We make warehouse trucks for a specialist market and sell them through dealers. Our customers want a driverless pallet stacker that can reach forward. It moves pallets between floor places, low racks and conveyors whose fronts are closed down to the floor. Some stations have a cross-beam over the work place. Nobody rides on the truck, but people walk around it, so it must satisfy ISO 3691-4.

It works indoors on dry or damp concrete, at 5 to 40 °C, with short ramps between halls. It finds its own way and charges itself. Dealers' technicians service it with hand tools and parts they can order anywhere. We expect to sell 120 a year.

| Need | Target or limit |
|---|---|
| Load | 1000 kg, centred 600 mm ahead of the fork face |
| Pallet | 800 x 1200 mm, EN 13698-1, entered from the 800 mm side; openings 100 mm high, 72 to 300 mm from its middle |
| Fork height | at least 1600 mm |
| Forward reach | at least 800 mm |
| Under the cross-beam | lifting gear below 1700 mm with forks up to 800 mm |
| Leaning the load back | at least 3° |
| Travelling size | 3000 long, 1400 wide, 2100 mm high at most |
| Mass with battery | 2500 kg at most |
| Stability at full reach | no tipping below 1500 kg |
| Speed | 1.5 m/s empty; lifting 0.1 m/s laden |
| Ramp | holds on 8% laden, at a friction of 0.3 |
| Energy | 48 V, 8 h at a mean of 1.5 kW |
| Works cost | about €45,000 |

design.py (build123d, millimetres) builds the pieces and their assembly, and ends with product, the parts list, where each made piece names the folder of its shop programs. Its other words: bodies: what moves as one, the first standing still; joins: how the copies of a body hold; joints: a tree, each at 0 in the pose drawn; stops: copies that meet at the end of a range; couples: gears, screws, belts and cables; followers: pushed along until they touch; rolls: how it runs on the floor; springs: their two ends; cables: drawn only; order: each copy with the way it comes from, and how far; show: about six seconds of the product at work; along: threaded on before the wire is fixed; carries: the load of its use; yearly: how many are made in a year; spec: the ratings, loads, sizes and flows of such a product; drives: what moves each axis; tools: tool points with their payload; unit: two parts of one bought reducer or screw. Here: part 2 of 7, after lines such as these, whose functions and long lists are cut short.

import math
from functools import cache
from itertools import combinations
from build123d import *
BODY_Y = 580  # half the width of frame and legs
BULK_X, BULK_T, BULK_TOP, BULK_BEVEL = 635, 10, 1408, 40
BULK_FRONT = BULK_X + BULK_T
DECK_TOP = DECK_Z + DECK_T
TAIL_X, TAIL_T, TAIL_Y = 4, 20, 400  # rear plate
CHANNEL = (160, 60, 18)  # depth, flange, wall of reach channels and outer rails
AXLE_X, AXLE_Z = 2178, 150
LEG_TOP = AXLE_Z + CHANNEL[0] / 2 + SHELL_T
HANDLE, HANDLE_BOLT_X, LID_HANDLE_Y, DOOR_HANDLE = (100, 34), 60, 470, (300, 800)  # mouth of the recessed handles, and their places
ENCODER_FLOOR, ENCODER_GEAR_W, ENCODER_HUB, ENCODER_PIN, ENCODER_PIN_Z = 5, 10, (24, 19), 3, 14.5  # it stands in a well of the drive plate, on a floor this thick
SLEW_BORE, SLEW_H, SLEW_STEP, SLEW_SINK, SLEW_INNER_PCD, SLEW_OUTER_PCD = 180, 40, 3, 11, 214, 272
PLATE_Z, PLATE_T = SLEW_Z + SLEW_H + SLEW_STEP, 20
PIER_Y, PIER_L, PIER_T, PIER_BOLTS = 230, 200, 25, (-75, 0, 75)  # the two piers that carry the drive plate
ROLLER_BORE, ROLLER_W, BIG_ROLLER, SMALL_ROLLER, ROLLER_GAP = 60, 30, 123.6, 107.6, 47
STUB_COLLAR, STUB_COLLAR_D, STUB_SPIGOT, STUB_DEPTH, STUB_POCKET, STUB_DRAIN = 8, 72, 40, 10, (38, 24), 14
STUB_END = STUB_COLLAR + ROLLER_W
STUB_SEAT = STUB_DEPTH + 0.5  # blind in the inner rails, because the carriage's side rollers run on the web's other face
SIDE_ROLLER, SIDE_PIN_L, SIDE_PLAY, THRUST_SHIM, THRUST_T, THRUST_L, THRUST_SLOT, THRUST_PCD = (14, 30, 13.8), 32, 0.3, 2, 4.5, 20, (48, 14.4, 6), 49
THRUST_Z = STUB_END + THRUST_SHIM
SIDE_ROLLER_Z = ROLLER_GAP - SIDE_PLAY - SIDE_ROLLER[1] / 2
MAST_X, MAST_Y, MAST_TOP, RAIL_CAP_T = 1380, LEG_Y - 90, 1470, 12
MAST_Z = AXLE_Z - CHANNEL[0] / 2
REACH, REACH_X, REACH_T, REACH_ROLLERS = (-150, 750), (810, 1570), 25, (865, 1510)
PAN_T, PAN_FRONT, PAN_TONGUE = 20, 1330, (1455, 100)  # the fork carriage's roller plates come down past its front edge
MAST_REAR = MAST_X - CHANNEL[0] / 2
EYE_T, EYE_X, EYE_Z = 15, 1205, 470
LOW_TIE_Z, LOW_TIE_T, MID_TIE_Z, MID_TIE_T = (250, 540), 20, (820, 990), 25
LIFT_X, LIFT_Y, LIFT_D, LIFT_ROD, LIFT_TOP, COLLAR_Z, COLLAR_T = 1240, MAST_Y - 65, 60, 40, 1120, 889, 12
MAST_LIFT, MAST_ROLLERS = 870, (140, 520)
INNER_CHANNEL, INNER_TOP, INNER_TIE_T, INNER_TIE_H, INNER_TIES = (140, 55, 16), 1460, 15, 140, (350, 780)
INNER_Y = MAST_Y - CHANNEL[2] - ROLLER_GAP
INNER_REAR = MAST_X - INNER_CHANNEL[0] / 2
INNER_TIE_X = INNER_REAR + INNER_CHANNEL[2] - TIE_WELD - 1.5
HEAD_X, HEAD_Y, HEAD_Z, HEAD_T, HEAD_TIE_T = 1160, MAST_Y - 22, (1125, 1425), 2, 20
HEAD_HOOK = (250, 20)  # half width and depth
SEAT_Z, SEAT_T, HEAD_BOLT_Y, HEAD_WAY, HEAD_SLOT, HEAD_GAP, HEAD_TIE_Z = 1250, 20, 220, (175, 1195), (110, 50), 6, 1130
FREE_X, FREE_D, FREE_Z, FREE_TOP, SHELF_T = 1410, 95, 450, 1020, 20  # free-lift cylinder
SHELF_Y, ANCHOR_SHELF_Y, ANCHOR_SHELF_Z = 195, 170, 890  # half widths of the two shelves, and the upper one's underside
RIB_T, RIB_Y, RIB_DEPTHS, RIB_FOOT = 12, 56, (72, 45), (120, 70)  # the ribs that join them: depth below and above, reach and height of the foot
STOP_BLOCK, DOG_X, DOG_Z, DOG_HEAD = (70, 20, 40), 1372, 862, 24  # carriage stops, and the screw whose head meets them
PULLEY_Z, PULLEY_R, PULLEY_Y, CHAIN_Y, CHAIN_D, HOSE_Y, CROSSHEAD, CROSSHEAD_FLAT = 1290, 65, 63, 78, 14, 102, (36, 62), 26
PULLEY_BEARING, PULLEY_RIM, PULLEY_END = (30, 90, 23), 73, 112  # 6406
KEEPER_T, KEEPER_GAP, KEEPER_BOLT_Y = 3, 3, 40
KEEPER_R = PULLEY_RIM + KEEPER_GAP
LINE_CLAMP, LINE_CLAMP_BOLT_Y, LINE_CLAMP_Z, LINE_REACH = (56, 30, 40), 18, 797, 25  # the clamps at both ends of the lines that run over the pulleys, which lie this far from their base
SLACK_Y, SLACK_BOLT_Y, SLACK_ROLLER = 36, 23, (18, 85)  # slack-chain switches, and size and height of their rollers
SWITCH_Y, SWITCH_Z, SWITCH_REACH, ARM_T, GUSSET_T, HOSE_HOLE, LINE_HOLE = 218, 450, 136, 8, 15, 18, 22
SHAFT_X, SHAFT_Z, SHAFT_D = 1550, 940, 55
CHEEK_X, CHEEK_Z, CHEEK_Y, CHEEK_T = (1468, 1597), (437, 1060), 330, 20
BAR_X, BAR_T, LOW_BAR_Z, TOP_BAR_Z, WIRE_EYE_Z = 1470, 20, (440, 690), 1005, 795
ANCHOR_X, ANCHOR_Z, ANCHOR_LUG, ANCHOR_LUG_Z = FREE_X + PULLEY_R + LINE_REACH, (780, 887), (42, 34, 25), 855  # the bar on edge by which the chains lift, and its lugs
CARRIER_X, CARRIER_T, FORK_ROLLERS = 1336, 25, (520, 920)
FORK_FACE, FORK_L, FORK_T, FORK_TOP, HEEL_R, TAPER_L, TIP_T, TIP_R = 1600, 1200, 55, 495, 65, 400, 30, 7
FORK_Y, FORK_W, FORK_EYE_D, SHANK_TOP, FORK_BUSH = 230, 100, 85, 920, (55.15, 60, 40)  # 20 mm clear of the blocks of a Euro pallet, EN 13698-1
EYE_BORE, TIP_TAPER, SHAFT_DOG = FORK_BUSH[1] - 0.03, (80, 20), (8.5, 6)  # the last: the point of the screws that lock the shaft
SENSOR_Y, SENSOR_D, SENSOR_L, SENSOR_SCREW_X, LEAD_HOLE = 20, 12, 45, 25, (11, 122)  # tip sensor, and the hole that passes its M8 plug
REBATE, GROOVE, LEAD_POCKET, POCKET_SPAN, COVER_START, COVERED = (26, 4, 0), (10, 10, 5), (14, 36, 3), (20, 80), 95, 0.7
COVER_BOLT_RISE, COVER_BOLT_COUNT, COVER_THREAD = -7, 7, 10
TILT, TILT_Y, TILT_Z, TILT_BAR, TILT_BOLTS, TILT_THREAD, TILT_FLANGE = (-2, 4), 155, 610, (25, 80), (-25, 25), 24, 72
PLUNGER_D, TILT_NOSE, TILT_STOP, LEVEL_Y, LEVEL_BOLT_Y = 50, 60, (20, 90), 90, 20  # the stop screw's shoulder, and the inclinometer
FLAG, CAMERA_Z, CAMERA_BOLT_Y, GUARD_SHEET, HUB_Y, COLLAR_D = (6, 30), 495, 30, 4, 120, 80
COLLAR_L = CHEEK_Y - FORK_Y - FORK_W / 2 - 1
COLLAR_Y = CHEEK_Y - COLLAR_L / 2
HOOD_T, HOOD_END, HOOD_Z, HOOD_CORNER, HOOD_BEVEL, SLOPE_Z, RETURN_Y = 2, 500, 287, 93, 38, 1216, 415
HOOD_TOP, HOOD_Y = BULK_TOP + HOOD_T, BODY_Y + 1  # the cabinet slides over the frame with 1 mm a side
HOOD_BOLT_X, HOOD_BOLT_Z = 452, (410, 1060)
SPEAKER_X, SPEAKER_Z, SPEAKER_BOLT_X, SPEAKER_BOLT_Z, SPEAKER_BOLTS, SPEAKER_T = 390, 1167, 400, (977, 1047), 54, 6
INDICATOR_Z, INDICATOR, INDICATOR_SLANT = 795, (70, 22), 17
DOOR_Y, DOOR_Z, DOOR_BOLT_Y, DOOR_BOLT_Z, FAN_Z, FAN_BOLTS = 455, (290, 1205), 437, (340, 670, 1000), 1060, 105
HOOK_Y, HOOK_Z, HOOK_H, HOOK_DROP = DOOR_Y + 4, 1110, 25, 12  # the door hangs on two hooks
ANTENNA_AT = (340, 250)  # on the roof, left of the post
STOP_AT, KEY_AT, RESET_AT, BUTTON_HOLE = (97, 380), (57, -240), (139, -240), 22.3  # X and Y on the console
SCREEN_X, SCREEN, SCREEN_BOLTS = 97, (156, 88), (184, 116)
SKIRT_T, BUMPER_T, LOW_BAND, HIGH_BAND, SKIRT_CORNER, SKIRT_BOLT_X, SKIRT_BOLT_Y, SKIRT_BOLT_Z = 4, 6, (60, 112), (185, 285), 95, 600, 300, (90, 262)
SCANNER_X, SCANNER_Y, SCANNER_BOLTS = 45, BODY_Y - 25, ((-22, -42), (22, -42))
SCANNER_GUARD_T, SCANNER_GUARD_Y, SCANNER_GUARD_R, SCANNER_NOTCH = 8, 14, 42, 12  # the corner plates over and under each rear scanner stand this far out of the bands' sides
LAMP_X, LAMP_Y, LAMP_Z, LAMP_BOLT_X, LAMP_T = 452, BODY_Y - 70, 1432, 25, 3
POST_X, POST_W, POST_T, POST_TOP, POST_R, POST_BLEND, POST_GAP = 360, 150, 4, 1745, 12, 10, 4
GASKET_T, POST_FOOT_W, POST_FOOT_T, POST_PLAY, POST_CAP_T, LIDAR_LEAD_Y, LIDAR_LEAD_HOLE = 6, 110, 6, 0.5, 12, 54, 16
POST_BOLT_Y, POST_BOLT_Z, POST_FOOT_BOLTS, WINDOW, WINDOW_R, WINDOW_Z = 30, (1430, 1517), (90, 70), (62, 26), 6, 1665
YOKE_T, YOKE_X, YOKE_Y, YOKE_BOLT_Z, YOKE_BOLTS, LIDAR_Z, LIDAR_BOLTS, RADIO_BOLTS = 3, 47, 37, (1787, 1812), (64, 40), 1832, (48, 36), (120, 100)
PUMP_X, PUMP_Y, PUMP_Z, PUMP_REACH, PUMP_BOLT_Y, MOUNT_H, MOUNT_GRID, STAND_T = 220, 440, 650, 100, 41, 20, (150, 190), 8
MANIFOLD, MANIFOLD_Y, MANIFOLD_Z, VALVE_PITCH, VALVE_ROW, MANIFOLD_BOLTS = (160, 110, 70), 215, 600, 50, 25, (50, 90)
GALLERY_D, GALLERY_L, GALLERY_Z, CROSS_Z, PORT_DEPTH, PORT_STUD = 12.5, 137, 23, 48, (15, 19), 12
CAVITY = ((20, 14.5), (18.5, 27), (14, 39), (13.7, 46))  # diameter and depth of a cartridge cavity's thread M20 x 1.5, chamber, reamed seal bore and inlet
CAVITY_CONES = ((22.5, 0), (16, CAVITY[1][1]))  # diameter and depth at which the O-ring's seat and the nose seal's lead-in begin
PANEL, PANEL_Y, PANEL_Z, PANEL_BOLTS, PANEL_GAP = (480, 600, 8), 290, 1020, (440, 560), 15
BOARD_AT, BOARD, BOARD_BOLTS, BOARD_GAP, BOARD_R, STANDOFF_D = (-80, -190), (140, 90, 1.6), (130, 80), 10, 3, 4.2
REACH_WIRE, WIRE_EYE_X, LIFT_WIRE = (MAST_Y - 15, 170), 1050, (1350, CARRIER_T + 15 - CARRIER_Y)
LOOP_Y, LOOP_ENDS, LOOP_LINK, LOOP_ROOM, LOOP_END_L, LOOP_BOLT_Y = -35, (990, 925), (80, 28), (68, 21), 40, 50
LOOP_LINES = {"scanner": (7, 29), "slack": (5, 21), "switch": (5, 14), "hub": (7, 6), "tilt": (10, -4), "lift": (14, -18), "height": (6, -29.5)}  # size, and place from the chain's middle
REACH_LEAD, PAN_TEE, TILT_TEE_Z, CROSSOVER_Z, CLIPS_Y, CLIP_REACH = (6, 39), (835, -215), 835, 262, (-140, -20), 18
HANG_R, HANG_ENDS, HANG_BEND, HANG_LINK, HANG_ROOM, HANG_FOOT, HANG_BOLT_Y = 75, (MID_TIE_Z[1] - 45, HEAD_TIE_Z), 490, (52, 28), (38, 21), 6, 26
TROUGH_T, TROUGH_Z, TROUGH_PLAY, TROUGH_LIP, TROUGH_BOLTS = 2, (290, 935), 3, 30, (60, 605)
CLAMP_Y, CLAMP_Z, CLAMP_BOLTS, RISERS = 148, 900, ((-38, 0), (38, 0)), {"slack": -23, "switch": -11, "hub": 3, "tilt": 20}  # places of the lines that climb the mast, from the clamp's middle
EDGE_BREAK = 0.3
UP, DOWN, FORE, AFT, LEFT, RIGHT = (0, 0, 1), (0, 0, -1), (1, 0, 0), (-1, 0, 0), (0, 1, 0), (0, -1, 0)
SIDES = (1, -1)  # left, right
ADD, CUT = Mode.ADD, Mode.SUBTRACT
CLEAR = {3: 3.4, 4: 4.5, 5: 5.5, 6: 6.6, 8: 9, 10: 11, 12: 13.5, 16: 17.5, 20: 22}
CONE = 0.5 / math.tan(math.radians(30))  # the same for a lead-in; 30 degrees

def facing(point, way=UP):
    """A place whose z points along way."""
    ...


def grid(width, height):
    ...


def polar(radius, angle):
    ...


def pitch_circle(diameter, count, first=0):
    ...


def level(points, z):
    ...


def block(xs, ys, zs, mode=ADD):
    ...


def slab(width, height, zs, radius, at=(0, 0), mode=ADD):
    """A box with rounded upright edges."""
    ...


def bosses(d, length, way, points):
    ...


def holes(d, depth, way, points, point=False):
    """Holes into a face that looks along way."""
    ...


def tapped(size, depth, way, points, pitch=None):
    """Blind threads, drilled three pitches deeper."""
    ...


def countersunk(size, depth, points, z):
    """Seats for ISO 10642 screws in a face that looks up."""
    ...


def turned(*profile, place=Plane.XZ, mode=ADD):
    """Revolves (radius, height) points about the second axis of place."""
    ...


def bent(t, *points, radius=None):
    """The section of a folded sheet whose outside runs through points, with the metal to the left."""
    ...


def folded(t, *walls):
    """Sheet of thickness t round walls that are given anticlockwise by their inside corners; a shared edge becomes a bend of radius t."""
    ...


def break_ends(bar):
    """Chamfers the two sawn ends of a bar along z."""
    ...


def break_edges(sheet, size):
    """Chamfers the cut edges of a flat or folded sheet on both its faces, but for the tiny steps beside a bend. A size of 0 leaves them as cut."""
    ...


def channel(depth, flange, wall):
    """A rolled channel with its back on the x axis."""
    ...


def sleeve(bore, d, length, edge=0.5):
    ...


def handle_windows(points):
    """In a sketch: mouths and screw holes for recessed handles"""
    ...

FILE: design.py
def make_drive_plate(stock=0):
    """Its three bores are finished in one set-up; stock: what the laser leaves in them, before the encoder's well is milled."""
    steer, encoder = PLATE_BORES[1][0], PLATE_BORES[2][0]
    half = [(165, 70), (PIER_L / 2 + 15, PIER_Y + 25), (-PIER_L / 2 - 15, PIER_Y + 25), (-255, 100)]
    with BuildPart() as part:
        with BuildSketch() as outline:
            Polygon(*half, *[(x, -y) for x, y in half[::-1]], align=None)
            fillet(outline.vertices(), 30)
            for centre, d in PLATE_BORES:
                with Locations(centre):
                    Circle(d / 2 - stock, mode=CUT)
        extrude(amount=PLATE_T)
        holes(CLEAR[10], PLATE_T, DOWN, level(pitch_circle(SLEW_INNER_PCD, 8, 22.5), 0))
        holes(CLEAR[12], PLATE_T, DOWN, level(PLATE_BOLTS, 0))
        holes(6, PLATE_T, DOWN, level(around(steer, STEER_BOLTS), 0))
        if not stock:
            holes(ENCODER_WELL, PLATE_T - ENCODER_FLOOR, UP, [(*encoder, PLATE_T)])
            with Locations(*[facing(p, DOWN) for p in level(around(encoder, ENCODER_BOLTS), 0)]):
                CounterSinkHole(CLEAR[4] / 2, 1.12 * 4, ENCODER_FLOOR, 90)
    return part.part


def make_drive_pier():
    """Welded on the deck; the drive wheel takes the rear axle's load through two of them."""
    height = PLATE_Z - DECK_TOP
    with BuildPart() as part:
        block((-PIER_L / 2, PIER_L / 2), (-PIER_T / 2, PIER_T / 2), (0, height))
        tapped(12, 24, UP, [(x, 0, height) for x in PIER_BOLTS])
    return part.part


# ---------------------------------------------------------------- reach carriage and rollers

def make_roller_stub():
    """The collar stands on z = 0 and takes a 5 mm fillet all round; in the plates' through holes the spigot takes a ring weld too, which stays under the face. The side roller lies in its pocket."""
    seat, spigot, collar, pocket, floor, drain = ROLLER_BORE / 2 - 0.01, STUB_SPIGOT / 2 - 0.1, STUB_COLLAR_D / 2, STUB_POCKET[0] / 2, STUB_END - STUB_POCKET[1], STUB_DRAIN / 2
    with BuildPart() as part:
        turned((drain, -STUB_DEPTH), (spigot - 1, -STUB_DEPTH), (spigot, 1 - STUB_DEPTH), (spigot, 0), (collar, 0), (collar, STUB_COLLAR), (seat, STUB_COLLAR), (seat, STUB_END - 1), (seat - 1, STUB_END),
               (pocket + 0.5, STUB_END), (pocket, STUB_END - 0.5), (pocket, floor), (drain, floor))
        tapped(5, 12, UP, level(THRUST_BOLTS, STUB_END))
    return part.part


def make_thrust_blank():
    r, spigot = STUB_COLLAR_D / 2, STUB_POCKET[0] / 2 - 0.05
    with BuildPart() as part:
        turned((0, -THRUST_L), (spigot - 1, -THRUST_L), (spigot, 1 - THRUST_L), (spigot, 0), (r, 0), (r, THRUST_T - 1), (r - 1, THRUST_T), (0, THRUST_T))
    return part.part


def make_thrust_cap():
    """Keeps the guide roller on its stub, and carries the side roller on a pin along x, which the stub's pocket shuts in."""
    with BuildPart() as part:
        add(make_thrust_blank())
        slab(*THRUST_SLOT[1::-1], (-THRUST_L, THRUST_T), THRUST_SLOT[2], mode=CUT)
        holes(SIDE_ROLLER[0], STUB_POCKET[0], FORE, [(STUB_POCKET[0] / 2, 0, SIDE_ROLLER_Z - THRUST_Z)])
        countersunk(5, THRUST_T, THRUST_BOLTS, THRUST_T)
    return part.part


def make_thrust_shim():
    with BuildPart() as part:
        bosses(STUB_COLLAR_D, THRUST_SHIM, UP, [(0, 0, 0)])
        holes(STUB_POCKET[0] + 0.5, THRUST_SHIM, DOWN, [(0, 0, 0)])
        holes(CLEAR[5], THRUST_SHIM, DOWN, level(THRUST_BOLTS, 0))
    return part.part


def make_reach_side(edge=EDGE_BREAK):
    with BuildPart() as part:
        with BuildSketch(Plane.XZ) as outline:
            with Locations((REACH_X[0] - MAST_X, 0)):
                Rectangle(REACH_X[1] - REACH_X[0], CHANNEL[0], align=(Align.MIN, Align.CENTER))
            chamfer(outline.vertices().group_by(Axis.X)[-1], 30)
        extrude(amount=REACH_T / 2, both=True)
        holes(STUB_SPIGOT, REACH_T, LEFT, [(x - MAST_X, REACH_T / 2, 0) for x in REACH_ROLLERS])
        holes(6, REACH_T, LEFT, [(WIRE_EYE_X - MAST_X, REACH_T / 2, REACH_WIRE[1] - AXLE_Z)])
        break_edges(part.part, edge)
    return part.part


def make_reach_pan(edge=EDGE_BREAK):
    """Floor of the reach carriage: the lift cylinders stand on it, the energy chain lies on it, and its tongue carries the front scanner."""
    rails = INNER_Y - INNER_CHANNEL[1] - 4
    half = [(REACH_X[0], MAST_Y), (MAST_REAR - 2, MAST_Y), (MAST_REAR - 2, rails), (PAN_FRONT, rails), (PAN_FRONT, PAN_TONGUE[1]), PAN_TONGUE]
    under = lambda points: [(x - LIFT_X, y, 0) for x, y in points]
    with BuildPart() as part:
        with BuildSketch():
            Polygon(*[(x - LIFT_X, -y) for x, y in half], *[(x - LIFT_X, y) for x, y in half[::-1]], align=None)
        extrude(amount=PAN_T)
        holes(CLEAR[12], PAN_T, DOWN, [(0, s * LIFT_Y, 0) for s in SIDES])
        holes(CLEAR[5], PAN_T, DOWN, under(on(SCANNERS[2], x, y)[:2] for x, y in SCANNER_BOLTS))
        holes(5, PAN_T, DOWN, under(around(LIFT_WIRE, WIRE_FEET)))
        holes(6, PAN_T, DOWN, under(around(PAN_TEE, TEE_BOLTS) + around((LOOP_ENDS[1], LOOP_Y), LOOP_BOLTS)))
        break_edges(part.part, edge)
    return part.part


# ---------------------------------------------------------------- mast

def make_outer_rail():
    length = MAST_TOP - RAIL_CAP_T - MAST_Z
    with BuildPart() as part:
        extrude(channel(*CHANNEL), length)
        break_ends(part.part)
        tapped(8, 16, UP, level(RAIL_CAP_BOLTS, length))
    return part.part


def make_rail_cap(edge=EDGE_BREAK):
    with BuildPart() as part:
        slab(*CHANNEL[:2], (0, RAIL_CAP_T), 3, at=(0, CHANNEL[1] / 2))
        countersunk(8, RAIL_CAP_T, RAIL_CAP_BOLTS, RAIL_CAP_T)
        break_edges(part.part, edge)
    return part.part


def make_mast_eye():
    """Gusset with a lashing eye; the rail is at x = 0."""
    x, (low, high) = EYE_X - MAST_REAR, (LEG_TOP + 2, LOW_TIE_Z[1])
    with BuildPart() as part:
        with BuildSketch(Plane.XZ):
            with BuildLine():
                Polyline((x + polar(40, 215)[0], EYE_Z + polar(40, 215)[1]), (-55, 365), (-55, low), (0, low), (0, high), (-38, high), (-55, EYE_Z + 40), (x, EYE_Z + 40))
                CenterArc((x, EYE_Z), 40, 90, 125)
            make_face()
            with Locations((x, EYE_Z)):
                Circle(19, mode=CUT)
        extrude(amount=EYE_T / 2, both=True)
    return part.part


def make_lower_tie():
    with BuildPart() as part:
        with BuildSketch(Plane.YZ):
            Rectangle(2 * (MAST_Y - EYE_T), LOW_TIE_Z[1] - LOW_TIE_Z[0])
            RectangleRounded(480, 130, 40, mode=CUT)
        extrude(amount=-LOW_TIE_T)
        holes(6, LOW_TIE_T, FORE, [(0, y, z - sum(LOW_TIE_Z) / 2) for y, z in TROUGH_SCREWS[::2] + [(y, CROSSOVER_Z + CLIP_REACH) for y in CLIPS_Y]])
    return part.part


def make_middle_tie():
    with BuildPart() as part:
        with BuildSketch(Plane.YZ):
            RectangleRounded(2 * (MAST_Y - 12), MID_TIE_Z[1] - MID_TIE_Z[0], 15)
        extrude(amount=-MID_TIE_T)
        holes(6, MID_TIE_T, FORE, [(0, y, z - sum(MID_TIE_Z) / 2) for y, z in around((CLAMP_Y, CLAMP_Z), CLAMP_BOLTS) + TROUGH_SCREWS[1::2]])
        holes(8, MID_TIE_T, FORE, [(0, y, z - sum(MID_TIE_Z) / 2) for _, y, z in [on(HANG_BRACKETS[0], *p) for p in HANG_BOLTS]])
    return part.part


def make_chain_trough():
    """Guides both legs of the mast's energy chain; its back lies on x = 0"""
    y, x = HANG_R + HANG_LINK[1] / 2 + TROUGH_PLAY + TROUGH_T, -HANG_FOOT - HANG_LINK[0] - TROUGH_PLAY - TROUGH_T
    half = [(0, y), (x, y), (x, y - TROUGH_LIP)]
    with BuildPart() as part:
        with BuildSketch(Plane.XY.offset(TROUGH_Z[0])):
            add(bent(TROUGH_T, *[(u, -v) for u, v in half[::-1]], *half))
        extrude(amount=TROUGH_Z[1] - TROUGH_Z[0])
        holes(CLEAR[6], TROUGH_T, FORE, [(0, y, z) for y, z in TROUGH_SCREWS])
    return part.part


def make_cylinder_collar():
    """Steadies a lift cylinder from the middle tie."""
    tie = MAST_REAR - MID_TIE_T - LIFT_X
    with BuildPart() as part:
        with BuildSketch():
            Circle(58)
            Rectangle(tie, 116, align=(Align.MIN, Align.CENTER))
            with Locations((tie, 0)):
                Rectangle(40, 120, align=(Align.MIN, Align.CENTER), mode=CUT)
            Circle(LIFT_D / 2 + 0.4, mode=CUT)
            Rectangle(tie, 36, align=(Align.MIN, Align.CENTER), mode=CUT)
        extrude(amount=COLLAR_T)
    return part.part


def make_inner_rail():
    with BuildPart() as part:
        extrude(channel(*INNER_CHANNEL), INNER_TOP - MAST_Z)
        break_ends(part.part)
        holes(STUB_SPIGOT, STUB_SEAT, RIGHT, [(0, 0, z - MAST_Z) for z in MAST_ROLLERS])
    return part.part


def make_inner_tie():
    """Its front face is x = 0. The upper of the two carries the line clamps"""
    with BuildPart() as part:
        Box(INNER_TIE_T, 2 * (INNER_Y - INNER_CHANNEL[1]), INNER_TIE_H, align=(Align.MAX, Align.CENTER, Align.MIN))
        holes(6, INNER_TIE_T, FORE, [(0, y, LINE_CLAMP_Z - INNER_TIES[1]) for y in LINE_CLAMP_SCREWS])
    return part.part


def make_cylinder_shelf():
    """The free-lift cylinder stands on it, on the z axis. It lies on the ribs' feet, and its wings are a flange to the tie"""
    rear = INNER_TIE_X - FREE_X
    half = [(46, 40), (30, RIB_Y + RIB_T / 2 + 8), (-35, 105), (rear + 15, SHELF_Y), (rear, SHELF_Y)]
    with BuildPart() as part:
        with BuildSketch():
            Polygon(*half, *[(x, -y) for x, y in half[::-1]], align=None)
            with Locations(*[(rear, s * RIB_Y) for s in SIDES]):
                Rectangle(RIB_DEPTHS[0], RIB_T + 0.6, align=(Align.MIN, Align.CENTER), mode=CUT)
        extrude(amount=-SHELF_T)
        holes(CLEAR[12], SHELF_T, UP, [(0, 0, 0)])
    return part.part


def make_mast_rib():
    """Joins both ties and both shelves, which so take the cylinder's offset as a push and a pull and aren't twisted; the ties are at x = 0"""
    (low, high), (reach, height), seat = RIB_DEPTHS, RIB_FOOT, FREE_Z - SHELF_T
    with BuildPart() as part:
        with BuildSketch(Plane.XZ):
            Polygon((0, seat - height), (low, seat - height), (reach, seat - 20), (reach, seat), (low, seat), (low, FREE_Z + 60), (high, ANCHOR_SHELF_Z), (0, ANCHOR_SHELF_Z), align=None)
        extrude(amount=RIB_T / 2, both=True)
    return part.part


def make_gusset():
    """Over the head's seat"""
    with BuildPart() as part:
        with BuildSketch(Plane.XZ):
            Polygon((0, 0), (100, 0), (100, 15), (15, 95), (0, 95), align=None)
        extrude(amount=GUSSET_T / 2, both=True)
    return part.part


def make_anchor_shelf():
    """Steadies the free-lift cylinder and anchors the chains; the lines pass it with their fittings on"""
    rear = INNER_TIE_X - FREE_X
    half = [(25, 62), (-35, 122), (rear + 15, ANCHOR_SHELF_Y), (rear, ANCHOR_SHELF_Y)]
    with BuildPart() as part:
        with BuildSketch():
            Polygon(*half, *[(x, -y) for x, y in half[::-1]], align=None)
            Circle(FREE_D / 2 + 1, mode=CUT)
        extrude(amount=SHELF_T)
        holes(LINE_HOLE, SHELF_T, DOWN, [(-PULLEY_R, s * HOSE_Y, 0) for s in SIDES])
        holes(CLEAR[12], SHELF_T, DOWN, [(-PULLEY_R, s * CHAIN_Y, 0) for s in SIDES])
        tapped(4, 10, UP, [(-PULLEY_R, s * (SLACK_Y + y), SHELF_T) for s in SIDES for _, y in SLACK_BOLTS])
    return part.part


def make_head_tie(edge=EDGE_BREAK):
    top = HEAD_Z[1] - HEAD_T
    with BuildPart() as part:
        with BuildSketch(Plane.YZ):
            with Locations((0, HEAD_TIE_Z)):
                Rectangle(2 * (INNER_Y - 8), top - HEAD_TIE_Z, align=(Align.CENTER, Align.MIN))
            with Locations(*[(s * HEAD_WAY[0], HEAD_WAY[1]) for s in SIDES]):
                SlotOverall(*HEAD_SLOT, mode=CUT)
        extrude(amount=-HEAD_TIE_T)
        tapped(6, 12, UP, [(-HEAD_TIE_T / 2, s * HEAD_BOLT_Y, top) for s in SIDES])
        holes(8, HEAD_TIE_T, FORE, [(0, *on(HANG_BRACKETS[1], *p)[1:]) for p in HANG_BOLTS])
        break_edges(part.part, edge)
    return part.part


def make_head_seat():
    """The lift rods push against it"""
    rear = HEAD_X + HEAD_T - LIFT_X
    with BuildPart() as part:
        with BuildSketch() as outline:
            with Locations((rear, 0)):
                Rectangle(INNER_REAR - HEAD_TIE_T - LIFT_X - rear, 2 * (LIFT_Y + 35), align=(Align.MIN, Align.CENTER))
            chamfer(outline.vertices().group_by(Axis.X)[0], 15)
        extrude(amount=SEAT_T)
        holes(CLEAR[12], SEAT_T, DOWN, [(0, s * LIFT_Y, 0) for s in SIDES])
        tapped(6, 12, AFT, [(rear, s * HEAD_BOLT_Y, SEAT_T / 2) for s in SIDES])
    return part.part


def make_head_cover(edge=EDGE_BREAK):
    """Its inside rear face is x = 0; the rods show through the notches, and its tongue hooks over the head tie."""
    y, depth, low, top = HEAD_Y - HEAD_T, MAST_REAR - HEAD_GAP - HEAD_X - HEAD_T, HEAD_Z[0], HEAD_Z[1] - HEAD_T
    side, lid, tongue, (hook, drop) = top - 5, y - 5, INNER_REAR + 2.5 - HEAD_X - HEAD_T, HEAD_HOOK
    with BuildPart() as part:
        folded(HEAD_T,
               [(0, -y, low), (0, -y, side), (0, -lid, side), (0, -lid, top), (0, lid, top), (0, lid, side), (0, y, side), (0, y, low)],
               [(0, y, low), (0, y, side), (12, y, side), (12, y, top), (depth, y, top), (depth, y, low)],
               [(0, -y, side), (0, -y, low), (depth, -y, low), (depth, -y, top), (12, -y, top), (12, -y, side)],
               [(0, lid, top), (0, -lid, top), (12, -lid, top), (12, 0.5 - y, top), (depth, 0.5 - y, top), (depth, -hook, top), (tongue, -hook, top),
                (tongue, hook, top), (depth, hook, top), (depth, y - 0.5, top), (12, y - 0.5, top), (12, lid, top)],
               [(tongue, hook, top), (tongue, -hook, top), (tongue, -hook, top - drop), (tongue, hook, top - drop)])
        with BuildSketch(Plane.XZ):
            with Locations((LIFT_X - 3 - HEAD_X - HEAD_T, low)):
                RectangleRounded(42, 100, 14)
        extrude(amount=HEAD_Y, both=True, mode=CUT)
        holes(CLEAR[6], HEAD_T, AFT, [(-HEAD_T, s * HEAD_BOLT_Y, SEAT_Z + SEAT_T / 2) for s in SIDES])
        holes(CLEAR[6], HEAD_T, UP, [(INNER_REAR - HEAD_TIE_T / 2 - HEAD_X - HEAD_T, s * HEAD_BOLT_Y, HEAD_Z[1]) for s in SIDES])
        break_edges(part.part, edge)
    return part.part


def make_carriage_stop():
    with BuildPart() as part:
        Box(*STOP_BLOCK, align=(Align.MIN, Align.CENTER, Align.MIN))
    return part.part


def make_switch_arm():
    with BuildPart() as part:
        block((0, SWITCH_REACH - 10), (-15, 15), (-ARM_T, 0))
        holes(5, ARM_T, UP, [(x, 0, 0) for x in SWITCH_BOLTS])
    return part.part


def make_crosshead_blank():
    """Grooves to DIN 471."""
    seat, inner = PULLEY_BEARING[0] / 2 - 0.01, CHAIN_Y - PULLEY_BEARING[2] / 2
    outer, (r, end) = inner + PULLEY_BEARING[2] + 0.1, CROSSHEAD
    half = [(r, end - 1), (r - 1, end), (19, end), (19, inner), (seat, inner), (seat, outer), (14.3, outer), (14.3, outer + 1.6), (seat, outer + 1.6), (seat, outer + 5), (seat - 1, outer + 6), (0, outer + 6)]
    with BuildPart() as part:
        turned(*half, *[(x, -z) for x, z in half[::-1]])
    return part.part


def make_crosshead():
    """Axis z; its flats lie on the rod and under the screw, and its ends keep the pulleys on their bearings"""
    r, end = CROSSHEAD
    with BuildPart() as part:
        add(make_crosshead_blank())
        for s in SIDES:
            block((-r, r), (s * CROSSHEAD_FLAT, s * 2 * r), (-end, end), CUT)
        holes(CLEAR[16], 2 * CROSSHEAD_FLAT, LEFT, [(0, CROSSHEAD_FLAT, 0)])
        tapped(8, 12, RIGHT, [(0, -CROSSHEAD_FLAT, s * KEEPER_BOLT_Y) for s in SIDES])
    return part.part


def make_chain_pulley():
    """A tread for the leaf chain and a groove for a hose or cable"""
    seat, shoulder, rim, end = PULLEY_BEARING[1] / 2 - 0.01, CHAIN_Y - PULLEY_BEARING[2] / 2 - PULLEY_Y, PULLEY_RIM, PULLEY_END - PULLEY_Y
    chain, hose, r = CHAIN_Y - PULLEY_Y, HOSE_Y - PULLEY_Y, LOOP_LINES["tilt"][0] / 2
    with BuildPart() as part:
        turned((32, 0), (rim - 0.5, 0), (rim, 0.5), (rim, chain - 11), (PULLEY_R - 7, chain - 11), (PULLEY_R - 7, chain + 11), (rim, chain + 11), (rim, hose - r - 1), (PULLEY_R - r, hose - r - 1),
               (PULLEY_R - r, hose + r + 1), (rim, hose + r + 1), (rim, end - 0.5), (rim - 0.5, end), (seat + 1, end), (seat, end - 1), (seat, shoulder), (32, shoulder))
    return part.part


def make_pulley_keeper(edge=EDGE_BREAK):
    """A hood over both pulleys, whose axis is the y axis: it is so near their rims that no chain or line can climb out"""
    r = KEEPER_R + KEEPER_T
    flat = r * math.tan(math.radians(22.5))
    half = [(r, 0), (r, flat), (flat, r)]
    with BuildPart() as part:
        with BuildSketch(Plane.XZ):
            add(bent(KEEPER_T, *half, *[(-x, z) for x, z in half[::-1]]))
        extrude(amount=PULLEY_END + 3, both=True)
        holes(CLEAR[8], KEEPER_T, UP, [(0, s * KEEPER_BOLT_Y, r) for s in SIDES])
        break_edges(part.part, edge)
    return part.part


# ---------------------------------------------------------------- fork carriage and forks

def make_roller_plate(edge=EDGE_BREAK):
    with BuildPart() as part:
        with BuildSketch(Plane.XZ) as outline:
            with Locations((CARRIER_X - MAST_X, LOW_BAR_Z[0])):
                Rectangle(BAR_X - CARRIER_X, TOP_BAR_Z + BAR_T - LOW_BAR_Z[0], align=Align.MIN)
            chamfer(outline.vertices().group_by(Axis.X)[0], 15)
            with Locations((BAR_X - MAST_X, sum(ANCHOR_Z) / 2)):  # a tongue reaches the anchor bar
                Rectangle(ANCHOR_X - BAR_X, ANCHOR_Z[1] - ANCHOR_Z[0] - 16, align=(Align.MIN, Align.CENTER))
            fillet(outline.vertices().group_by(Axis.X)[-2].sort_by(Axis.Y)[1:-1], 12)
        extrude(amount=CARRIER_T / 2, both=True)
        holes(STUB_SPIGOT, CARRIER_T, LEFT, [(0, CARRIER_T / 2, z) for z in FORK_ROLLERS])
        holes(6, CARRIER_T, LEFT, [(LIFT_WIRE[0] - MAST_X, CARRIER_T / 2, WIRE_EYE_Z)])
        holes(16, CARRIER_T, LEFT, [(DOG_X - MAST_X, CARRIER_T / 2, DOG_Z)])
        break_edges(part.part, edge)
    return part.part


def make_carriage_cheek(edge=EDGE_BREAK):
    (rear, front), (low, high) = [x - SHAFT_X for x in CHEEK_X], [z - SHAFT_Z for z in CHEEK_Z]
    with BuildPart() as part:
        with BuildSketch(Plane.XZ) as outline:
            Polygon((rear, low), (front - 45, low), (front, low + 48), (front, high - 60), (front - 62, high), (rear, high), align=None)
            fillet(outline.vertices().filter_by_position(Axis.X, rear + 1, front + 1), 30)
            Circle(SHAFT_D / 2 + 0.15, mode=CUT)
        extrude(amount=CHEEK_T / 2, both=True)
        break_edges(part.part, edge)
    return part.part


def make_lower_bar(edge=EDGE_BREAK):
    """Carries the tilt cylinders, the camera and the sensor hub"""
    with BuildPart() as part:
        block((0, BAR_T), (-CHEEK_Y, CHEEK_Y), LOW_BAR_Z)
        holes(TILT_NOSE + 1, BAR_T, AFT, [(0, s * TILT_Y, TILT_Z) for s in SIDES])
        holes(16, BAR_T, AFT, [(0, 0, TILT_Z)])
        holes(8, BAR_T, AFT, [(0, s * TILT_Y + y, TILT_Z + z) for s in SIDES for y, z in grid(TILT_FLANGE, TILT_FLANGE)])
        holes(CLEAR[5], BAR_T, AFT, [(0, s * CAMERA_BOLT_Y, CAMERA_Z) for s in SIDES])
        holes(5, BAR_T, AFT, [(0, HUB_Y + s * HUB_BOLT_Y, CAMERA_Z) for s in SIDES])
        break_edges(part.part, edge)
    return part.part


def make_anchor_bar():
    """Stands on edge between the cheeks, and carries the line clamps behind and the tilt tee in front"""
    with BuildPart() as part:
        block((0, BAR_T), (-CHEEK_Y, CHEEK_Y), ANCHOR_Z)
        holes(6, BAR_T, AFT, [(0, y, LINE_CLAMP_Z) for y in LINE_CLAMP_SCREWS] + [(0, *on(TEES[1], *p)[1:]) for p in TEE_BOLTS])
    return part.part


def make_anchor_lug():
    """A chain lifts the carriage by it. The anchor's hole is the z axis; it is welded all round to the bar"""
    length, width, t = ANCHOR_LUG
    with BuildPart() as part:
        with BuildSketch() as outline:
            with Locations((LINE_REACH, 0)):
                Rectangle(length, width, align=(Align.MAX, Align.CENTER))
            fillet(outline.vertices().group_by(Axis.X)[0], 12)
        extrude(amount=t)
        holes(CLEAR[12], t, DOWN, [(0, 0, 0)])
    return part.part


def make_top_bar(edge=EDGE_BREAK):
    """Notched to pass the pulleys"""
    half = [(80, CHEEK_Y), (0, CHEEK_Y), (0, 135), (20, 120)]
    with BuildPart() as part:
        with BuildSketch():
            Polygon(*half, *[(x, -y) for x, y in half[::-1]], align=None)
        extrude(amount=BAR_T)
        break_edges(part.part, edge)
    return part.part


def make_height_flag():
    """A strip behind the lower and the top bar, which the safety switch sees as long as the forks are no higher than for travel"""
    with BuildPart() as part:
        block((-FLAG[0], 0), (-FLAG[1] / 2, FLAG[1] / 2), (LOW_BAR_Z[0], TOP_BAR_Z + BAR_T))
    return part.part


def neutral_line(rise):
    """Blade and heel of a line along the fork's side, that much over its middle."""
    face, top = FORK_FACE - SHAFT_X, FORK_TOP - SHAFT_Z
    thickness = TIP_T + (FORK_T - TIP_T) * COVER_START / TAPER_L
    with BuildLine(mode=Mode.PRIVATE):
        blade = Line((face + FORK_L - COVER_START, top - round(thickness / 2) + rise), (face + HEEL_R, top - FORK_T / 2 + rise))
        heel = TangentArc(blade @ 1, (face - FORK_T / 2 + rise, top + HEEL_R), tangent=blade % 1)
    return blade.edge(), heel.edge()


def lead_way(width, rise, start=0, end=None, share=1):
    """An outline along that line, from start to end on the blade, or on to that share of the heel"""
    blade, heel = neutral_line(rise)
    way = [blade.trim(start / blade.length, end / blade.length)] if end else [blade.trim(start / blade.length, 1), heel.trim(0, share)]
    with BuildSketch() as outline:
        SlotArc(Wire(way), width)
    return outline.sketch


def lead_cuts():
    """Rebate, groove and pocket in the fork's side, each with its depth."""
    return [(lead_way(width, rise, **span), depth) for (width, depth, rise), span in
            ((REBATE, dict(share=COVERED)), (GROOVE, dict(start=POCKET_SPAN[1] - 10)), (LEAD_POCKET, dict(start=POCKET_SPAN[0], end=POCKET_SPAN[1])))]


def cover_bolts(y):
    """The cover's screws, evenly along the blade and one on the heel, at this y."""
    blade, heel = neutral_line(COVER_BOLT_RISE)
    return [(round(p.X, 1), y, round(p.Y, 1)) for p in [*[blade @ (k / (COVER_BOLT_COUNT - 1)) for k in range(COVER_BOLT_COUNT)], heel @ COVERED]]


def make_fork():
    """Hangs on the shaft at the origin. The heel is bent hot, without an upset"""
    face, top = FORK_FACE - SHAFT_X, FORK_TOP - SHAFT_Z
    tip, sensor, side = face + FORK_L, top - TIP_T / 2, FORK_W / 2
    with BuildPart() as part:
        with BuildSketch(Plane.XZ) as outline:
            add(bent(FORK_T, (face - FORK_T, SHANK_TOP - SHAFT_Z), (face - FORK_T, top - FORK_T), (tip, top - FORK_T), radius=HEEL_R))
            Polygon((tip - TAPER_L, top - FORK_T), (tip, top - FORK_T), (tip, top - TIP_T), align=None, mode=CUT)
            Circle(FORK_EYE_D / 2, mode=CUT)
            fillet(outline.vertices().group_by(Axis.X)[-1], TIP_R)
        extrude(amount=side, both=True)
        with BuildSketch(Plane.XY.offset(top)):  # the tip leads into the pallet
            Polygon((tip - TIP_TAPER[0], side), (tip, side - TIP_TAPER[1]), (tip, side), align=None)
            mirror(about=Plane.XZ)
        extrude(amount=FORK_T, dir=DOWN, mode=CUT)
        for way, depth in lead_cuts():
            with BuildSketch(Plane.XZ.offset(-side)):
                add(way)
            extrude(amount=depth, dir=RIGHT, mode=CUT)
        tapped(4, COVER_THREAD, LEFT, cover_bolts(side - REBATE[1]))
        holes(SENSOR_D, SENSOR_L, FORE, [(tip, SENSOR_Y, sensor)], point=True)
        holes(*LEAD_HOLE, FORE, [(tip, SENSOR_Y, sensor)], point=True)
        holes(5, TIP_T / 2, UP, [(tip - SENSOR_SCREW_X, SENSOR_Y, top)])
        tapped(12, TILT_THREAD, AFT, [(face - FORK_T, y, TILT_Z - SHAFT_Z) for y in TILT_BOLTS])
    return part.part


def make_groove_cover(edge=EDGE_BREAK):
    """Screwed flush into the fork's rebate, after the lead is laid in the open groove; the lead comes out behind the fork's face"""
    width, t, rise = REBATE
    with BuildPart() as part:
        with BuildSketch(Plane.XZ.offset(-FORK_W / 2)):
            add(lead_way(width - 0.6, rise, share=COVERED))
        extrude(amount=t, dir=RIGHT)
        with Locations(*[facing(p, LEFT) for p in cover_bolts(FORK_W / 2)]):
            CounterSinkHole(CLEAR[4] / 2, 1.12 * 4, t, 90)
        break_edges(part.part, edge)
    return part.part


def make_fork_eye(stock=0):
    """stock: what is left in the bore for grinding."""
    bore, r, w = EYE_BORE / 2, FORK_EYE_D / 2, FORK_W / 2
    half = [(r, w - 1), (r - 1, w), (bore + 1, w), (bore - stock, w - 1 - stock)]
    with BuildPart() as part:
        turned(*half, *[(x, -z) for x, z in half[::-1]])
    return part.part

def make_fork_shaft():
    with BuildPart() as part:
        Cylinder(SHAFT_D / 2, 2 * (CHEEK_Y + CHEEK_T + 2))
        chamfer(part.edges().filter_by(GeomType.CIRCLE), 1.5)
        holes(SHAFT_DOG[0] + 0.5, SHAFT_DOG[1] + 1, FORE, [(SHAFT_D / 2, 0, s * COLLAR_Y) for s in SIDES], point=True)
    return part.part


def make_shaft_collar():
    """A boss welded inside the cheek: it spaces the fork, and its set screw, which faces the front, keeps the shaft from walking and turning"""
    with BuildPart() as part:
        add(sleeve(SHAFT_D + 0.2, COLLAR_D, COLLAR_L))
        holes(12, COLLAR_D / 2, FORE, [(COLLAR_D / 2, 0, 0)])
    return part.part


def make_tilt_bar():
    """Hardened, since the domed plungers bear on it"""
    with BuildPart() as part:
        Box(TILT_BAR[0], 2 * FORK_Y + FORK_W, TILT_BAR[1], align=(Align.MIN, Align.CENTER, Align.CENTER))
        holes(CLEAR[12], TILT_BAR[0], AFT, [(0, s * FORK_Y + y, 0) for s in SIDES for y in TILT_BOLTS])
        holes(TILT_STOP[0] + 4, TILT_BAR[0], AFT, [(0, 0, 0)])
        holes(CLEAR[5], TILT_BAR[0], AFT, [(0, LEVEL_Y + s * LEVEL_BOLT_Y, 0) for s in SIDES])
    return part.part


def make_camera_guard(edge=EDGE_BREAK):
    with BuildPart() as part:
        extrude(bent(GUARD_SHEET, (58, 56), (0, 56), (0, -56), (58, -56)), 28, both=True)
        holes(CLEAR[5], GUARD_SHEET, AFT, [(0, s * CAMERA_BOLT_Y, 0) for s in SIDES])
        break_edges(part.part, edge)
    return part.part


# ---------------------------------------------------------------- cabinet, skirt and post

def slope(x):
    """Height of the console's underside."""
    return SLOPE_Z + x - TAIL_X


def make_left_side(edge=EDGE_BREAK):
    """Side of the cabinet with its top bevel, rear corner and the return for the door."""
    rear, corner, y, bevel = TAIL_X, TAIL_X + HOOD_CORNER, HOOD_Y, BULK_TOP - HOOD_BEVEL
    knee, crest = rear + bevel - SLOPE_Z, rear + BULK_TOP - SLOPE_Z
    with BuildPart() as part:
        folded(HOOD_T,
               [(corner, y, HOOD_Z), (corner, y, slope(corner)), (knee, y, bevel), (HOOD_END, y, bevel), (HOOD_END, y, HOOD_Z)],
               [(knee, y, bevel), (crest, y - HOOD_BEVEL, BULK_TOP), (HOOD_END, y - HOOD_BEVEL, BULK_TOP), (HOOD_END, y, bevel)],
               [(rear, y - HOOD_CORNER, HOOD_Z), (rear, y - HOOD_CORNER, SLOPE_Z), (corner, y, slope(corner)), (corner, y, HOOD_Z)],
               [(rear, RETURN_Y, HOOD_Z), (rear, RETURN_Y, SLOPE_Z), (rear, y - HOOD_CORNER, SLOPE_Z), (rear, y - HOOD_CORNER, HOOD_Z)])
        fillet(part.edges().filter_by(Axis.Y).group_by(Axis.Z)[0].sort_by(Axis.X)[-1], 40)
        face = lambda points: [(x, y + HOOD_T, z) for x, z in points]
        holes(CLEAR[6], HOOD_T, LEFT, face((HOOD_BOLT_X, z) for z in HOOD_BOLT_Z))
        holes(CLEAR[5], HOOD_T, LEFT, face((SPEAKER_BOLT_X, z) for z in SPEAKER_BOLT_Z))
        holes(5, HOOD_T, LEFT, face((SPEAKER_X + u, SPEAKER_Z + v) for u, v in [(0, 0), *pitch_circle(26, 6), *pitch_circle(50, 14)]))
        holes(8.75, HOOD_T, FORE, [(rear, DOOR_BOLT_Y, z) for z in DOOR_BOLT_Z])
        block((rear - HOOD_T, rear), (HOOK_Y - 3, HOOK_Y + HOOD_T + 2), (HOOK_Z, HOOK_Z + HOOK_H + HOOK_DROP + 4), CUT)  # for the door's hook
        with BuildSketch(Plane(INDICATORS[0])):
            RectangleRounded(INDICATOR[0] + 0.6, INDICATOR[1] + 0.6, 4)
        extrude(amount=HOOD_T, mode=CUT)
        break_edges(part.part, edge)
    return part.part


def make_right_side(edge=EDGE_BREAK):
    with BuildPart() as part:
        add(mirror(make_left_side(edge), Plane.XZ, mode=Mode.PRIVATE))
    return part.part


def make_console(edge=EDGE_BREAK):
    """Roof, control face and the lip behind the door; welded to the sides."""
    rear, corner, bevel, lip = TAIL_X, TAIL_X + HOOD_CORNER, BULK_TOP - HOOD_BEVEL, RETURN_Y - 0.5
    crest, roof = rear + BULK_TOP - SLOPE_Z, HOOD_Y - HOOD_BEVEL
    half = [(crest, roof, BULK_TOP), (rear + bevel - SLOPE_Z, HOOD_Y, bevel), (corner, HOOD_Y, slope(corner)), (rear + 3, HOOD_Y - HOOD_CORNER + 3, slope(rear + 3)), (rear + 3, lip, slope(rear + 3)), (rear, lip, SLOPE_Z)]
    with BuildPart() as part:
        folded(HOOD_T,
               [*half, *[(x, -y, z) for x, y, z in half[::-1]]],
               [(crest, roof, BULK_TOP), (crest, -roof, BULK_TOP), (HOOD_END, -roof, BULK_TOP), (HOOD_END, roof, BULK_TOP)],
               [(rear, -lip, SLOPE_Z), (rear, lip, SLOPE_Z), (rear, lip, SLOPE_Z - 30), (rear, -lip, SLOPE_Z - 30)])
        holes(40, HOOD_T, UP, [(POST_X, 0, HOOD_TOP)])
        holes(BUTTON_HOLE, HOOD_T, UP, [(*ANTENNA_AT, HOOD_TOP)])
        holes(CLEAR[6], HOOD_T, UP, [(POST_X + x, y, HOOD_TOP) for x, y in grid(*POST_FOOT_BOLTS)])
        holes(CLEAR[6], HOOD_T, UP, [(LAMP_X + x, y, HOOD_TOP) for x, y in grid(2 * LAMP_BOLT_X, 2 * LAMP_Y)])
        holes(12, HOOD_T, UP, [(LAMP_X, s * LAMP_Y, HOOD_TOP) for s in SIDES])
        with BuildSketch(*[Plane(place) for place in BUTTONS]):
            Circle(BUTTON_HOLE / 2)
        with BuildSketch(Plane(console(SCREEN_X, 0))):
            RectangleRounded(*SCREEN, 3)
            with Locations(*grid(*SCREEN_BOLTS)):
                Circle(CLEAR[4] / 2)
        extrude(amount=-HOOD_T, mode=CUT)
        break_edges(part.part, edge)
    return part.part


def make_door(edge=EDGE_BREAK):
    """Service door with the fan's outlet above and the inlet below. Unscrewed, it hangs on its hooks until it is lifted by its handles"""
    (low, high), x, y, top = DOOR_Z, TAIL_X - HOOD_T, RETURN_Y - 5, HOOK_Z + HOOK_H
    half = [(DOOR_Y, high), (DOOR_Y, top), (HOOK_Y, top), (HOOK_Y, HOOK_Z), (DOOR_Y, HOOK_Z), (DOOR_Y, low + 6), (y, low + 6), (y, low)]
    hook = [(x, HOOK_Z), (x, top), (x + 20, top), (x + 20, HOOK_Z - HOOK_DROP), (x + 7, HOOK_Z - HOOK_DROP), (x + 4, HOOK_Z)]
    with BuildPart() as part:
        folded(HOOD_T,
               [(x, v, z) for v, z in half] + [(x, -v, z) for v, z in half[::-1]],
               [(x, -y, low), (x, y, low), (x + 18, y, low), (x + 18, -y, low)],
               *[[(u, s * HOOK_Y, z) for u, z in hook[::s]] for s in SIDES])
        with BuildSketch(Plane.YZ):
            handle_windows([(s * DOOR_HANDLE[0], DOOR_HANDLE[1]) for s in SIDES])
            with Locations((0, low + 130)):
                with GridLocations(150, 16, 4, 6):
                    SlotOverall(120, 6)
            for row in range(-4, 5):
                with Locations((0, FAN_Z + 12 * row)):
                    SlotOverall(2 * round(math.sqrt(57 ** 2 - (12 * row) ** 2)), 6)
            with Locations(*[(u, FAN_Z + v) for u, v in grid(FAN_BOLTS, FAN_BOLTS)]):
                Circle(CLEAR[4] / 2)
            with Locations(*[(s * DOOR_BOLT_Y, z) for s in SIDES for z in DOOR_BOLT_Z]):
                Circle(CLEAR[6] / 2)
        extrude(amount=x, mode=CUT)
        break_edges(part.part, edge)
    return part.part


def make_speaker_plate():
    """Symmetric about the speaker, so that it serves both sides"""
    with BuildPart() as part:
        slab(76, 250, (0, SPEAKER_T), 6, at=(0, -85))
        holes(58, SPEAKER_T, DOWN, [(0, 0, 0)])
        holes(4, SPEAKER_T, DOWN, level(grid(SPEAKER_BOLTS, SPEAKER_BOLTS), 0))
        holes(5, SPEAKER_T, DOWN, [(s * (SPEAKER_BOLT_X - SPEAKER_X), z - SPEAKER_Z, 0) for s in SIDES for z in SPEAKER_BOLT_Z])
    return part.part


def skirt_band(t, zs, bolt_z, notch, edge):
    rear, y = TAIL_X - t, BODY_Y + t
    half = [(BULK_FRONT, y), (rear + SKIRT_CORNER, y), (rear, y - SKIRT_CORNER)]
    with BuildPart() as part:
        with BuildSketch(Plane.XY.offset(zs[0])):
            add(bent(t, *half, *[(u, -v) for u, v in half[::-1]]))
        extrude(amount=zs[1] - zs[0])
        for s in SIDES:
            holes(CLEAR[8], t, (0, s, 0), [(SKIRT_BOLT_X, s * y, bolt_z)])
            if notch:  # over the safety scanner
                with BuildSketch(Plane((SCANNER_X, s * SCANNER_Y, zs[0]), (1, s, 0), (-1, s, 0))):
                    RectangleRounded(80, 2 * notch, notch - 2)
                extrude(amount=-30, mode=CUT)
        holes(CLEAR[8], t, AFT, [(rear, s * SKIRT_BOLT_Y, bolt_z) for s in SIDES])
        break_edges(part.part, edge)
    return part.part


def make_lower_band(edge=EDGE_BREAK):
    """Serves as the bumper."""
    return skirt_band(BUMPER_T, LOW_BAND, SKIRT_BOLT_Z[0], 0, edge)


def make_upper_band(edge=EDGE_BREAK):
    return skirt_band(SKIRT_T, HIGH_BAND, SKIRT_BOLT_Z[1], SCANNER_NOTCH, edge)


def make_scanner_guard(edge=EDGE_BREAK):
    """Fills the cut corner of a band, whose rear and side meet at the origin, and stands 10 mm or more beyond the scanner"""
    clear = 8  # of the band's bends
    end = SKIRT_CORNER - clear
    with BuildPart() as part:
        with BuildSketch() as outline:
            Polygon((clear, -end), (end, -clear), (end, SCANNER_GUARD_Y), (0, SCANNER_GUARD_Y), (0, clear - end), align=None)
            for corner, radius in (((0, SCANNER_GUARD_Y), SCANNER_GUARD_R), ((end, SCANNER_GUARD_Y), 12)):
                fillet(outline.vertices().sort_by_distance(corner)[0], radius)
        extrude(amount=SCANNER_GUARD_T / 2, both=True)
        break_edges(part.part, edge)
    return part.part


def make_lamp_bracket(edge=EDGE_BREAK):
    reach = HOOD_Y + HOOD_T + 2 - LAMP_Y
    with BuildPart() as part:
        with BuildSketch(Plane.YZ):
            add(bent(LAMP_T, (-18, 0), (reach, 0), (reach, 48)))
        extrude(amount=48, both=True)
        holes(CLEAR[6], LAMP_T, DOWN, [(s * LAMP_BOLT_X, 0, 0) for s in SIDES])
        holes(12, LAMP_T, DOWN, [(0, 0, 0)])
        holes(CLEAR[5], LAMP_T, LEFT, [(s * LAMP_BOLT_X, reach, LAMP_Z - HOOD_TOP) for s in SIDES])
        holes(12, LAMP_T, LEFT, [(0, reach, LAMP_Z - HOOD_TOP)])
        break_edges(part.part, edge)
    return part.part


def make_post_foot(edge=EDGE_BREAK):
    x, height = POST_W / 2 - POST_T - POST_PLAY, POST_BOLT_Z[1] + 15 - HOOD_TOP
    with BuildPart() as part:
        with BuildSketch(Plane.XZ):
            add(bent(POST_FOOT_T, (-x, height), (-x, 0), (x, 0), (x, height)))
        extrude(amount=POST_FOOT_W / 2, both=True)
        holes(40, POST_FOOT_T, DOWN, [(0, 0, 0)])
        holes(CLEAR[6], POST_FOOT_T, DOWN, level(grid(*POST_FOOT_BOLTS), 0))
        holes(6, 2 * x, FORE, [(x, s * POST_BOLT_Y, z - HOOD_TOP) for s in SIDES for z in POST_BOLT_Z])
        break_edges(part.part, edge)
    return part.part


def make_post_gasket():
    """EPDM sponge, which the post squeezes by a third."""
    with BuildPart() as part:
        slab(POST_W + 6, POST_W + 6, (0, GASKET_T), POST_R + 3)
        slab(POST_W - 2 * (POST_T + POST_PLAY) + 1, POST_FOOT_W + 1, (0, GASKET_T), 1, mode=CUT)  # the post's foot locates it
    return part.part


def make_post_half(edge=EDGE_BREAK):
    """Two of them are welded into the post, whose seams are dressed flush inside where it slips over its foot."""
    foot, half = HOOD_TOP + POST_GAP, POST_W / 2
    with BuildPart() as part:
        extrude(bent(POST_T, (half, 0), (half, half), (-half, half), (-half, 0), radius=POST_R - POST_T), POST_TOP - POST_CAP_T - foot, dir=UP)
        with BuildSketch(Plane.XZ.offset(-half)):
            with Locations((0, WINDOW_Z - foot)):
                RectangleRounded(*WINDOW, WINDOW_R)
        extrude(amount=POST_T, mode=CUT)
        holes(CLEAR[6], POST_W, FORE, [(half, POST_BOLT_Y, z - foot) for z in POST_BOLT_Z])
        break_edges(part.part, edge)
    return part.part


def make_post_cap(blend=POST_BLEND):
    """Its side edges are blended, and run out in a mitre on the post's round corners."""
    with BuildPart() as part:
        block((-POST_W / 2, POST_W / 2), (-POST_W / 2, POST_W / 2), (-POST_CAP_T, 0))
        if blend:
            fillet(part.edges().filter_by(Axis.X).group_by(Axis.Z)[-1], blend)
        slab(POST_W, POST_W, (-POST_CAP_T, 0), POST_R, mode=Mode.INTERSECT)
        holes(LIDAR_LEAD_HOLE, POST_CAP_T, UP, [(0, LIDAR_LEAD_Y, 0)])
        holes(5, POST_CAP_T, UP, level(grid(*YOKE_BOLTS), 0))
        holes(CLEAR[5], POST_CAP_T, UP, level(grid(*RADIO_BOLTS), 0))
    return part.part


def yoke(half_width, outline, bolt_heights):
    """A U on z = 0 whose legs follow outline, a list of (half length, height)."""
    height = outline[-1][1]
    with BuildPart() as part:
        with BuildSketch(Plane.YZ):
            add(bent(YOKE_T, (-half_width, height), (-half_width, 0), (half_width, 0), (half_width, height)))
        extrude(amount=YOKE_X, both=True)
        with BuildSketch(Plane.XZ):
            Polygon(*outline, (YOKE_X, height), align=None)
            mirror(about=Plane.YZ)
        extrude(amount=half_width, both=True, mode=CUT)
        holes(CLEAR[5], 2 * half_width, LEFT, [(0, half_width, z) for z in bolt_heights])
    return part.part


def make_lower_yoke(edge=EDGE_BREAK):
    with BuildPart() as part:
        add(yoke(YOKE_Y + YOKE_T, [(YOKE_X, 25), (15, 77)], [z - POST_TOP for z in YOKE_BOLT_Z]))
        holes(CLEAR[5], YOKE_T, DOWN, level(grid(*YOKE_BOLTS), 0))
        break_edges(part.part, edge)
    return part.part


def make_upper_yoke(edge=EDGE_BREAK):
    """Stands upside down, with the lidar on z = 0."""
    with BuildPart() as part:
        add(yoke(YOKE_Y, [(YOKE_X, 20), (14, 54)], [LIDAR_Z - z for z in YOKE_BOLT_Z]))
        holes(CLEAR[3], YOKE_T, DOWN, level(grid(*LIDAR_BOLTS), 0))
        break_edges(part.part, edge)
    return part.part


# ---------------------------------------------------------------- hydraulics and electrics

def make_pump_stand():
    """The pump's axis is the z axis."""
    x, height = PUMP_REACH + STAND_T, PUMP_Z - DECK_TOP - MOUNT_H
    with BuildPart() as part:
        with BuildSketch(Plane.XZ):
            add(bent(STAND_T, (-95, 0), (x, 0), (x, height + 30), radius=10))
        extrude(amount=112, both=True)
        holes(CLEAR[8], STAND_T, DOWN, level(grid(*MOUNT_GRID), 0))
        holes(CLEAR[10], STAND_T, FORE, [(x, s * PUMP_BOLT_Y, height) for s in SIDES])
    return part.part


def make_manifold():
    """Six cartridge cavities: the noses of the upper row open into the pressure gallery, those of the lower into the tank gallery; a cross hole joins each pair to its work port,
    and that of the lift runs on to the pressure sensor. Every face that a seal lies on is milled."""
    length, width, height = MANIFOLD
    with BuildPart() as part:
        Box(*MANIFOLD, align=(Align.CENTER, Align.CENTER, Align.MIN))
        for d, depth in CAVITY:
            holes(d, depth, UP, level(VALVES, height), point=(d, depth) == CAVITY[-1])
        for d, depth in CAVITY_CONES:
            with Locations(*level(VALVES, height - depth)):
                Cone(0, d / 2, d * CONE, align=(Align.CENTER, Align.CENTER, Align.MAX), mode=CUT)
        holes(GALLERY_D, length, AFT, [(-length / 2, VALVE_ROW, GALLERY_Z)])
        holes(GALLERY_D, GALLERY_L, AFT, [(-length / 2, -VALVE_ROW, GALLERY_Z)], point=True)
        holes(8, width / 2 + VALVE_ROW, RIGHT, [(k * VALVE_PITCH, -width / 2, CROSS_Z) for k in (-1, 0, 1)], point=True)
        holes(8, width, LEFT, [SENSOR_PORT[0]])
        for point, way in (*PORTS, SENSOR_PORT):  # ports M14 x 1.5 to ISO 9974
            holes(14, PORT_DEPTH[0], way, [point])
            holes(GALLERY_D, PORT_DEPTH[1], way, [point])
        holes(CLEAR[8], height, DOWN, level(grid(*MANIFOLD_BOLTS), 0))
    return part.part


def panel(*patterns):
    with BuildPart() as part:
        slab(*PANEL[:2], (-PANEL[2], 0), 10)
        holes(CLEAR[8], PANEL[2], UP, level(grid(*PANEL_BOLTS), 0))
        for d, points in patterns:
            holes(d, PANEL[2], UP, level(points, 0))
    return part.part


def make_power_panel():
    return panel((6, INVERTER_SCREWS), (5, POWER_SCREWS), (4, RESISTOR_SCREWS))


def make_control_panel():
    return panel((5, CONTROL_SCREWS + DIN_SCREWS), (STANDOFF_D, BOARD_SCREWS))
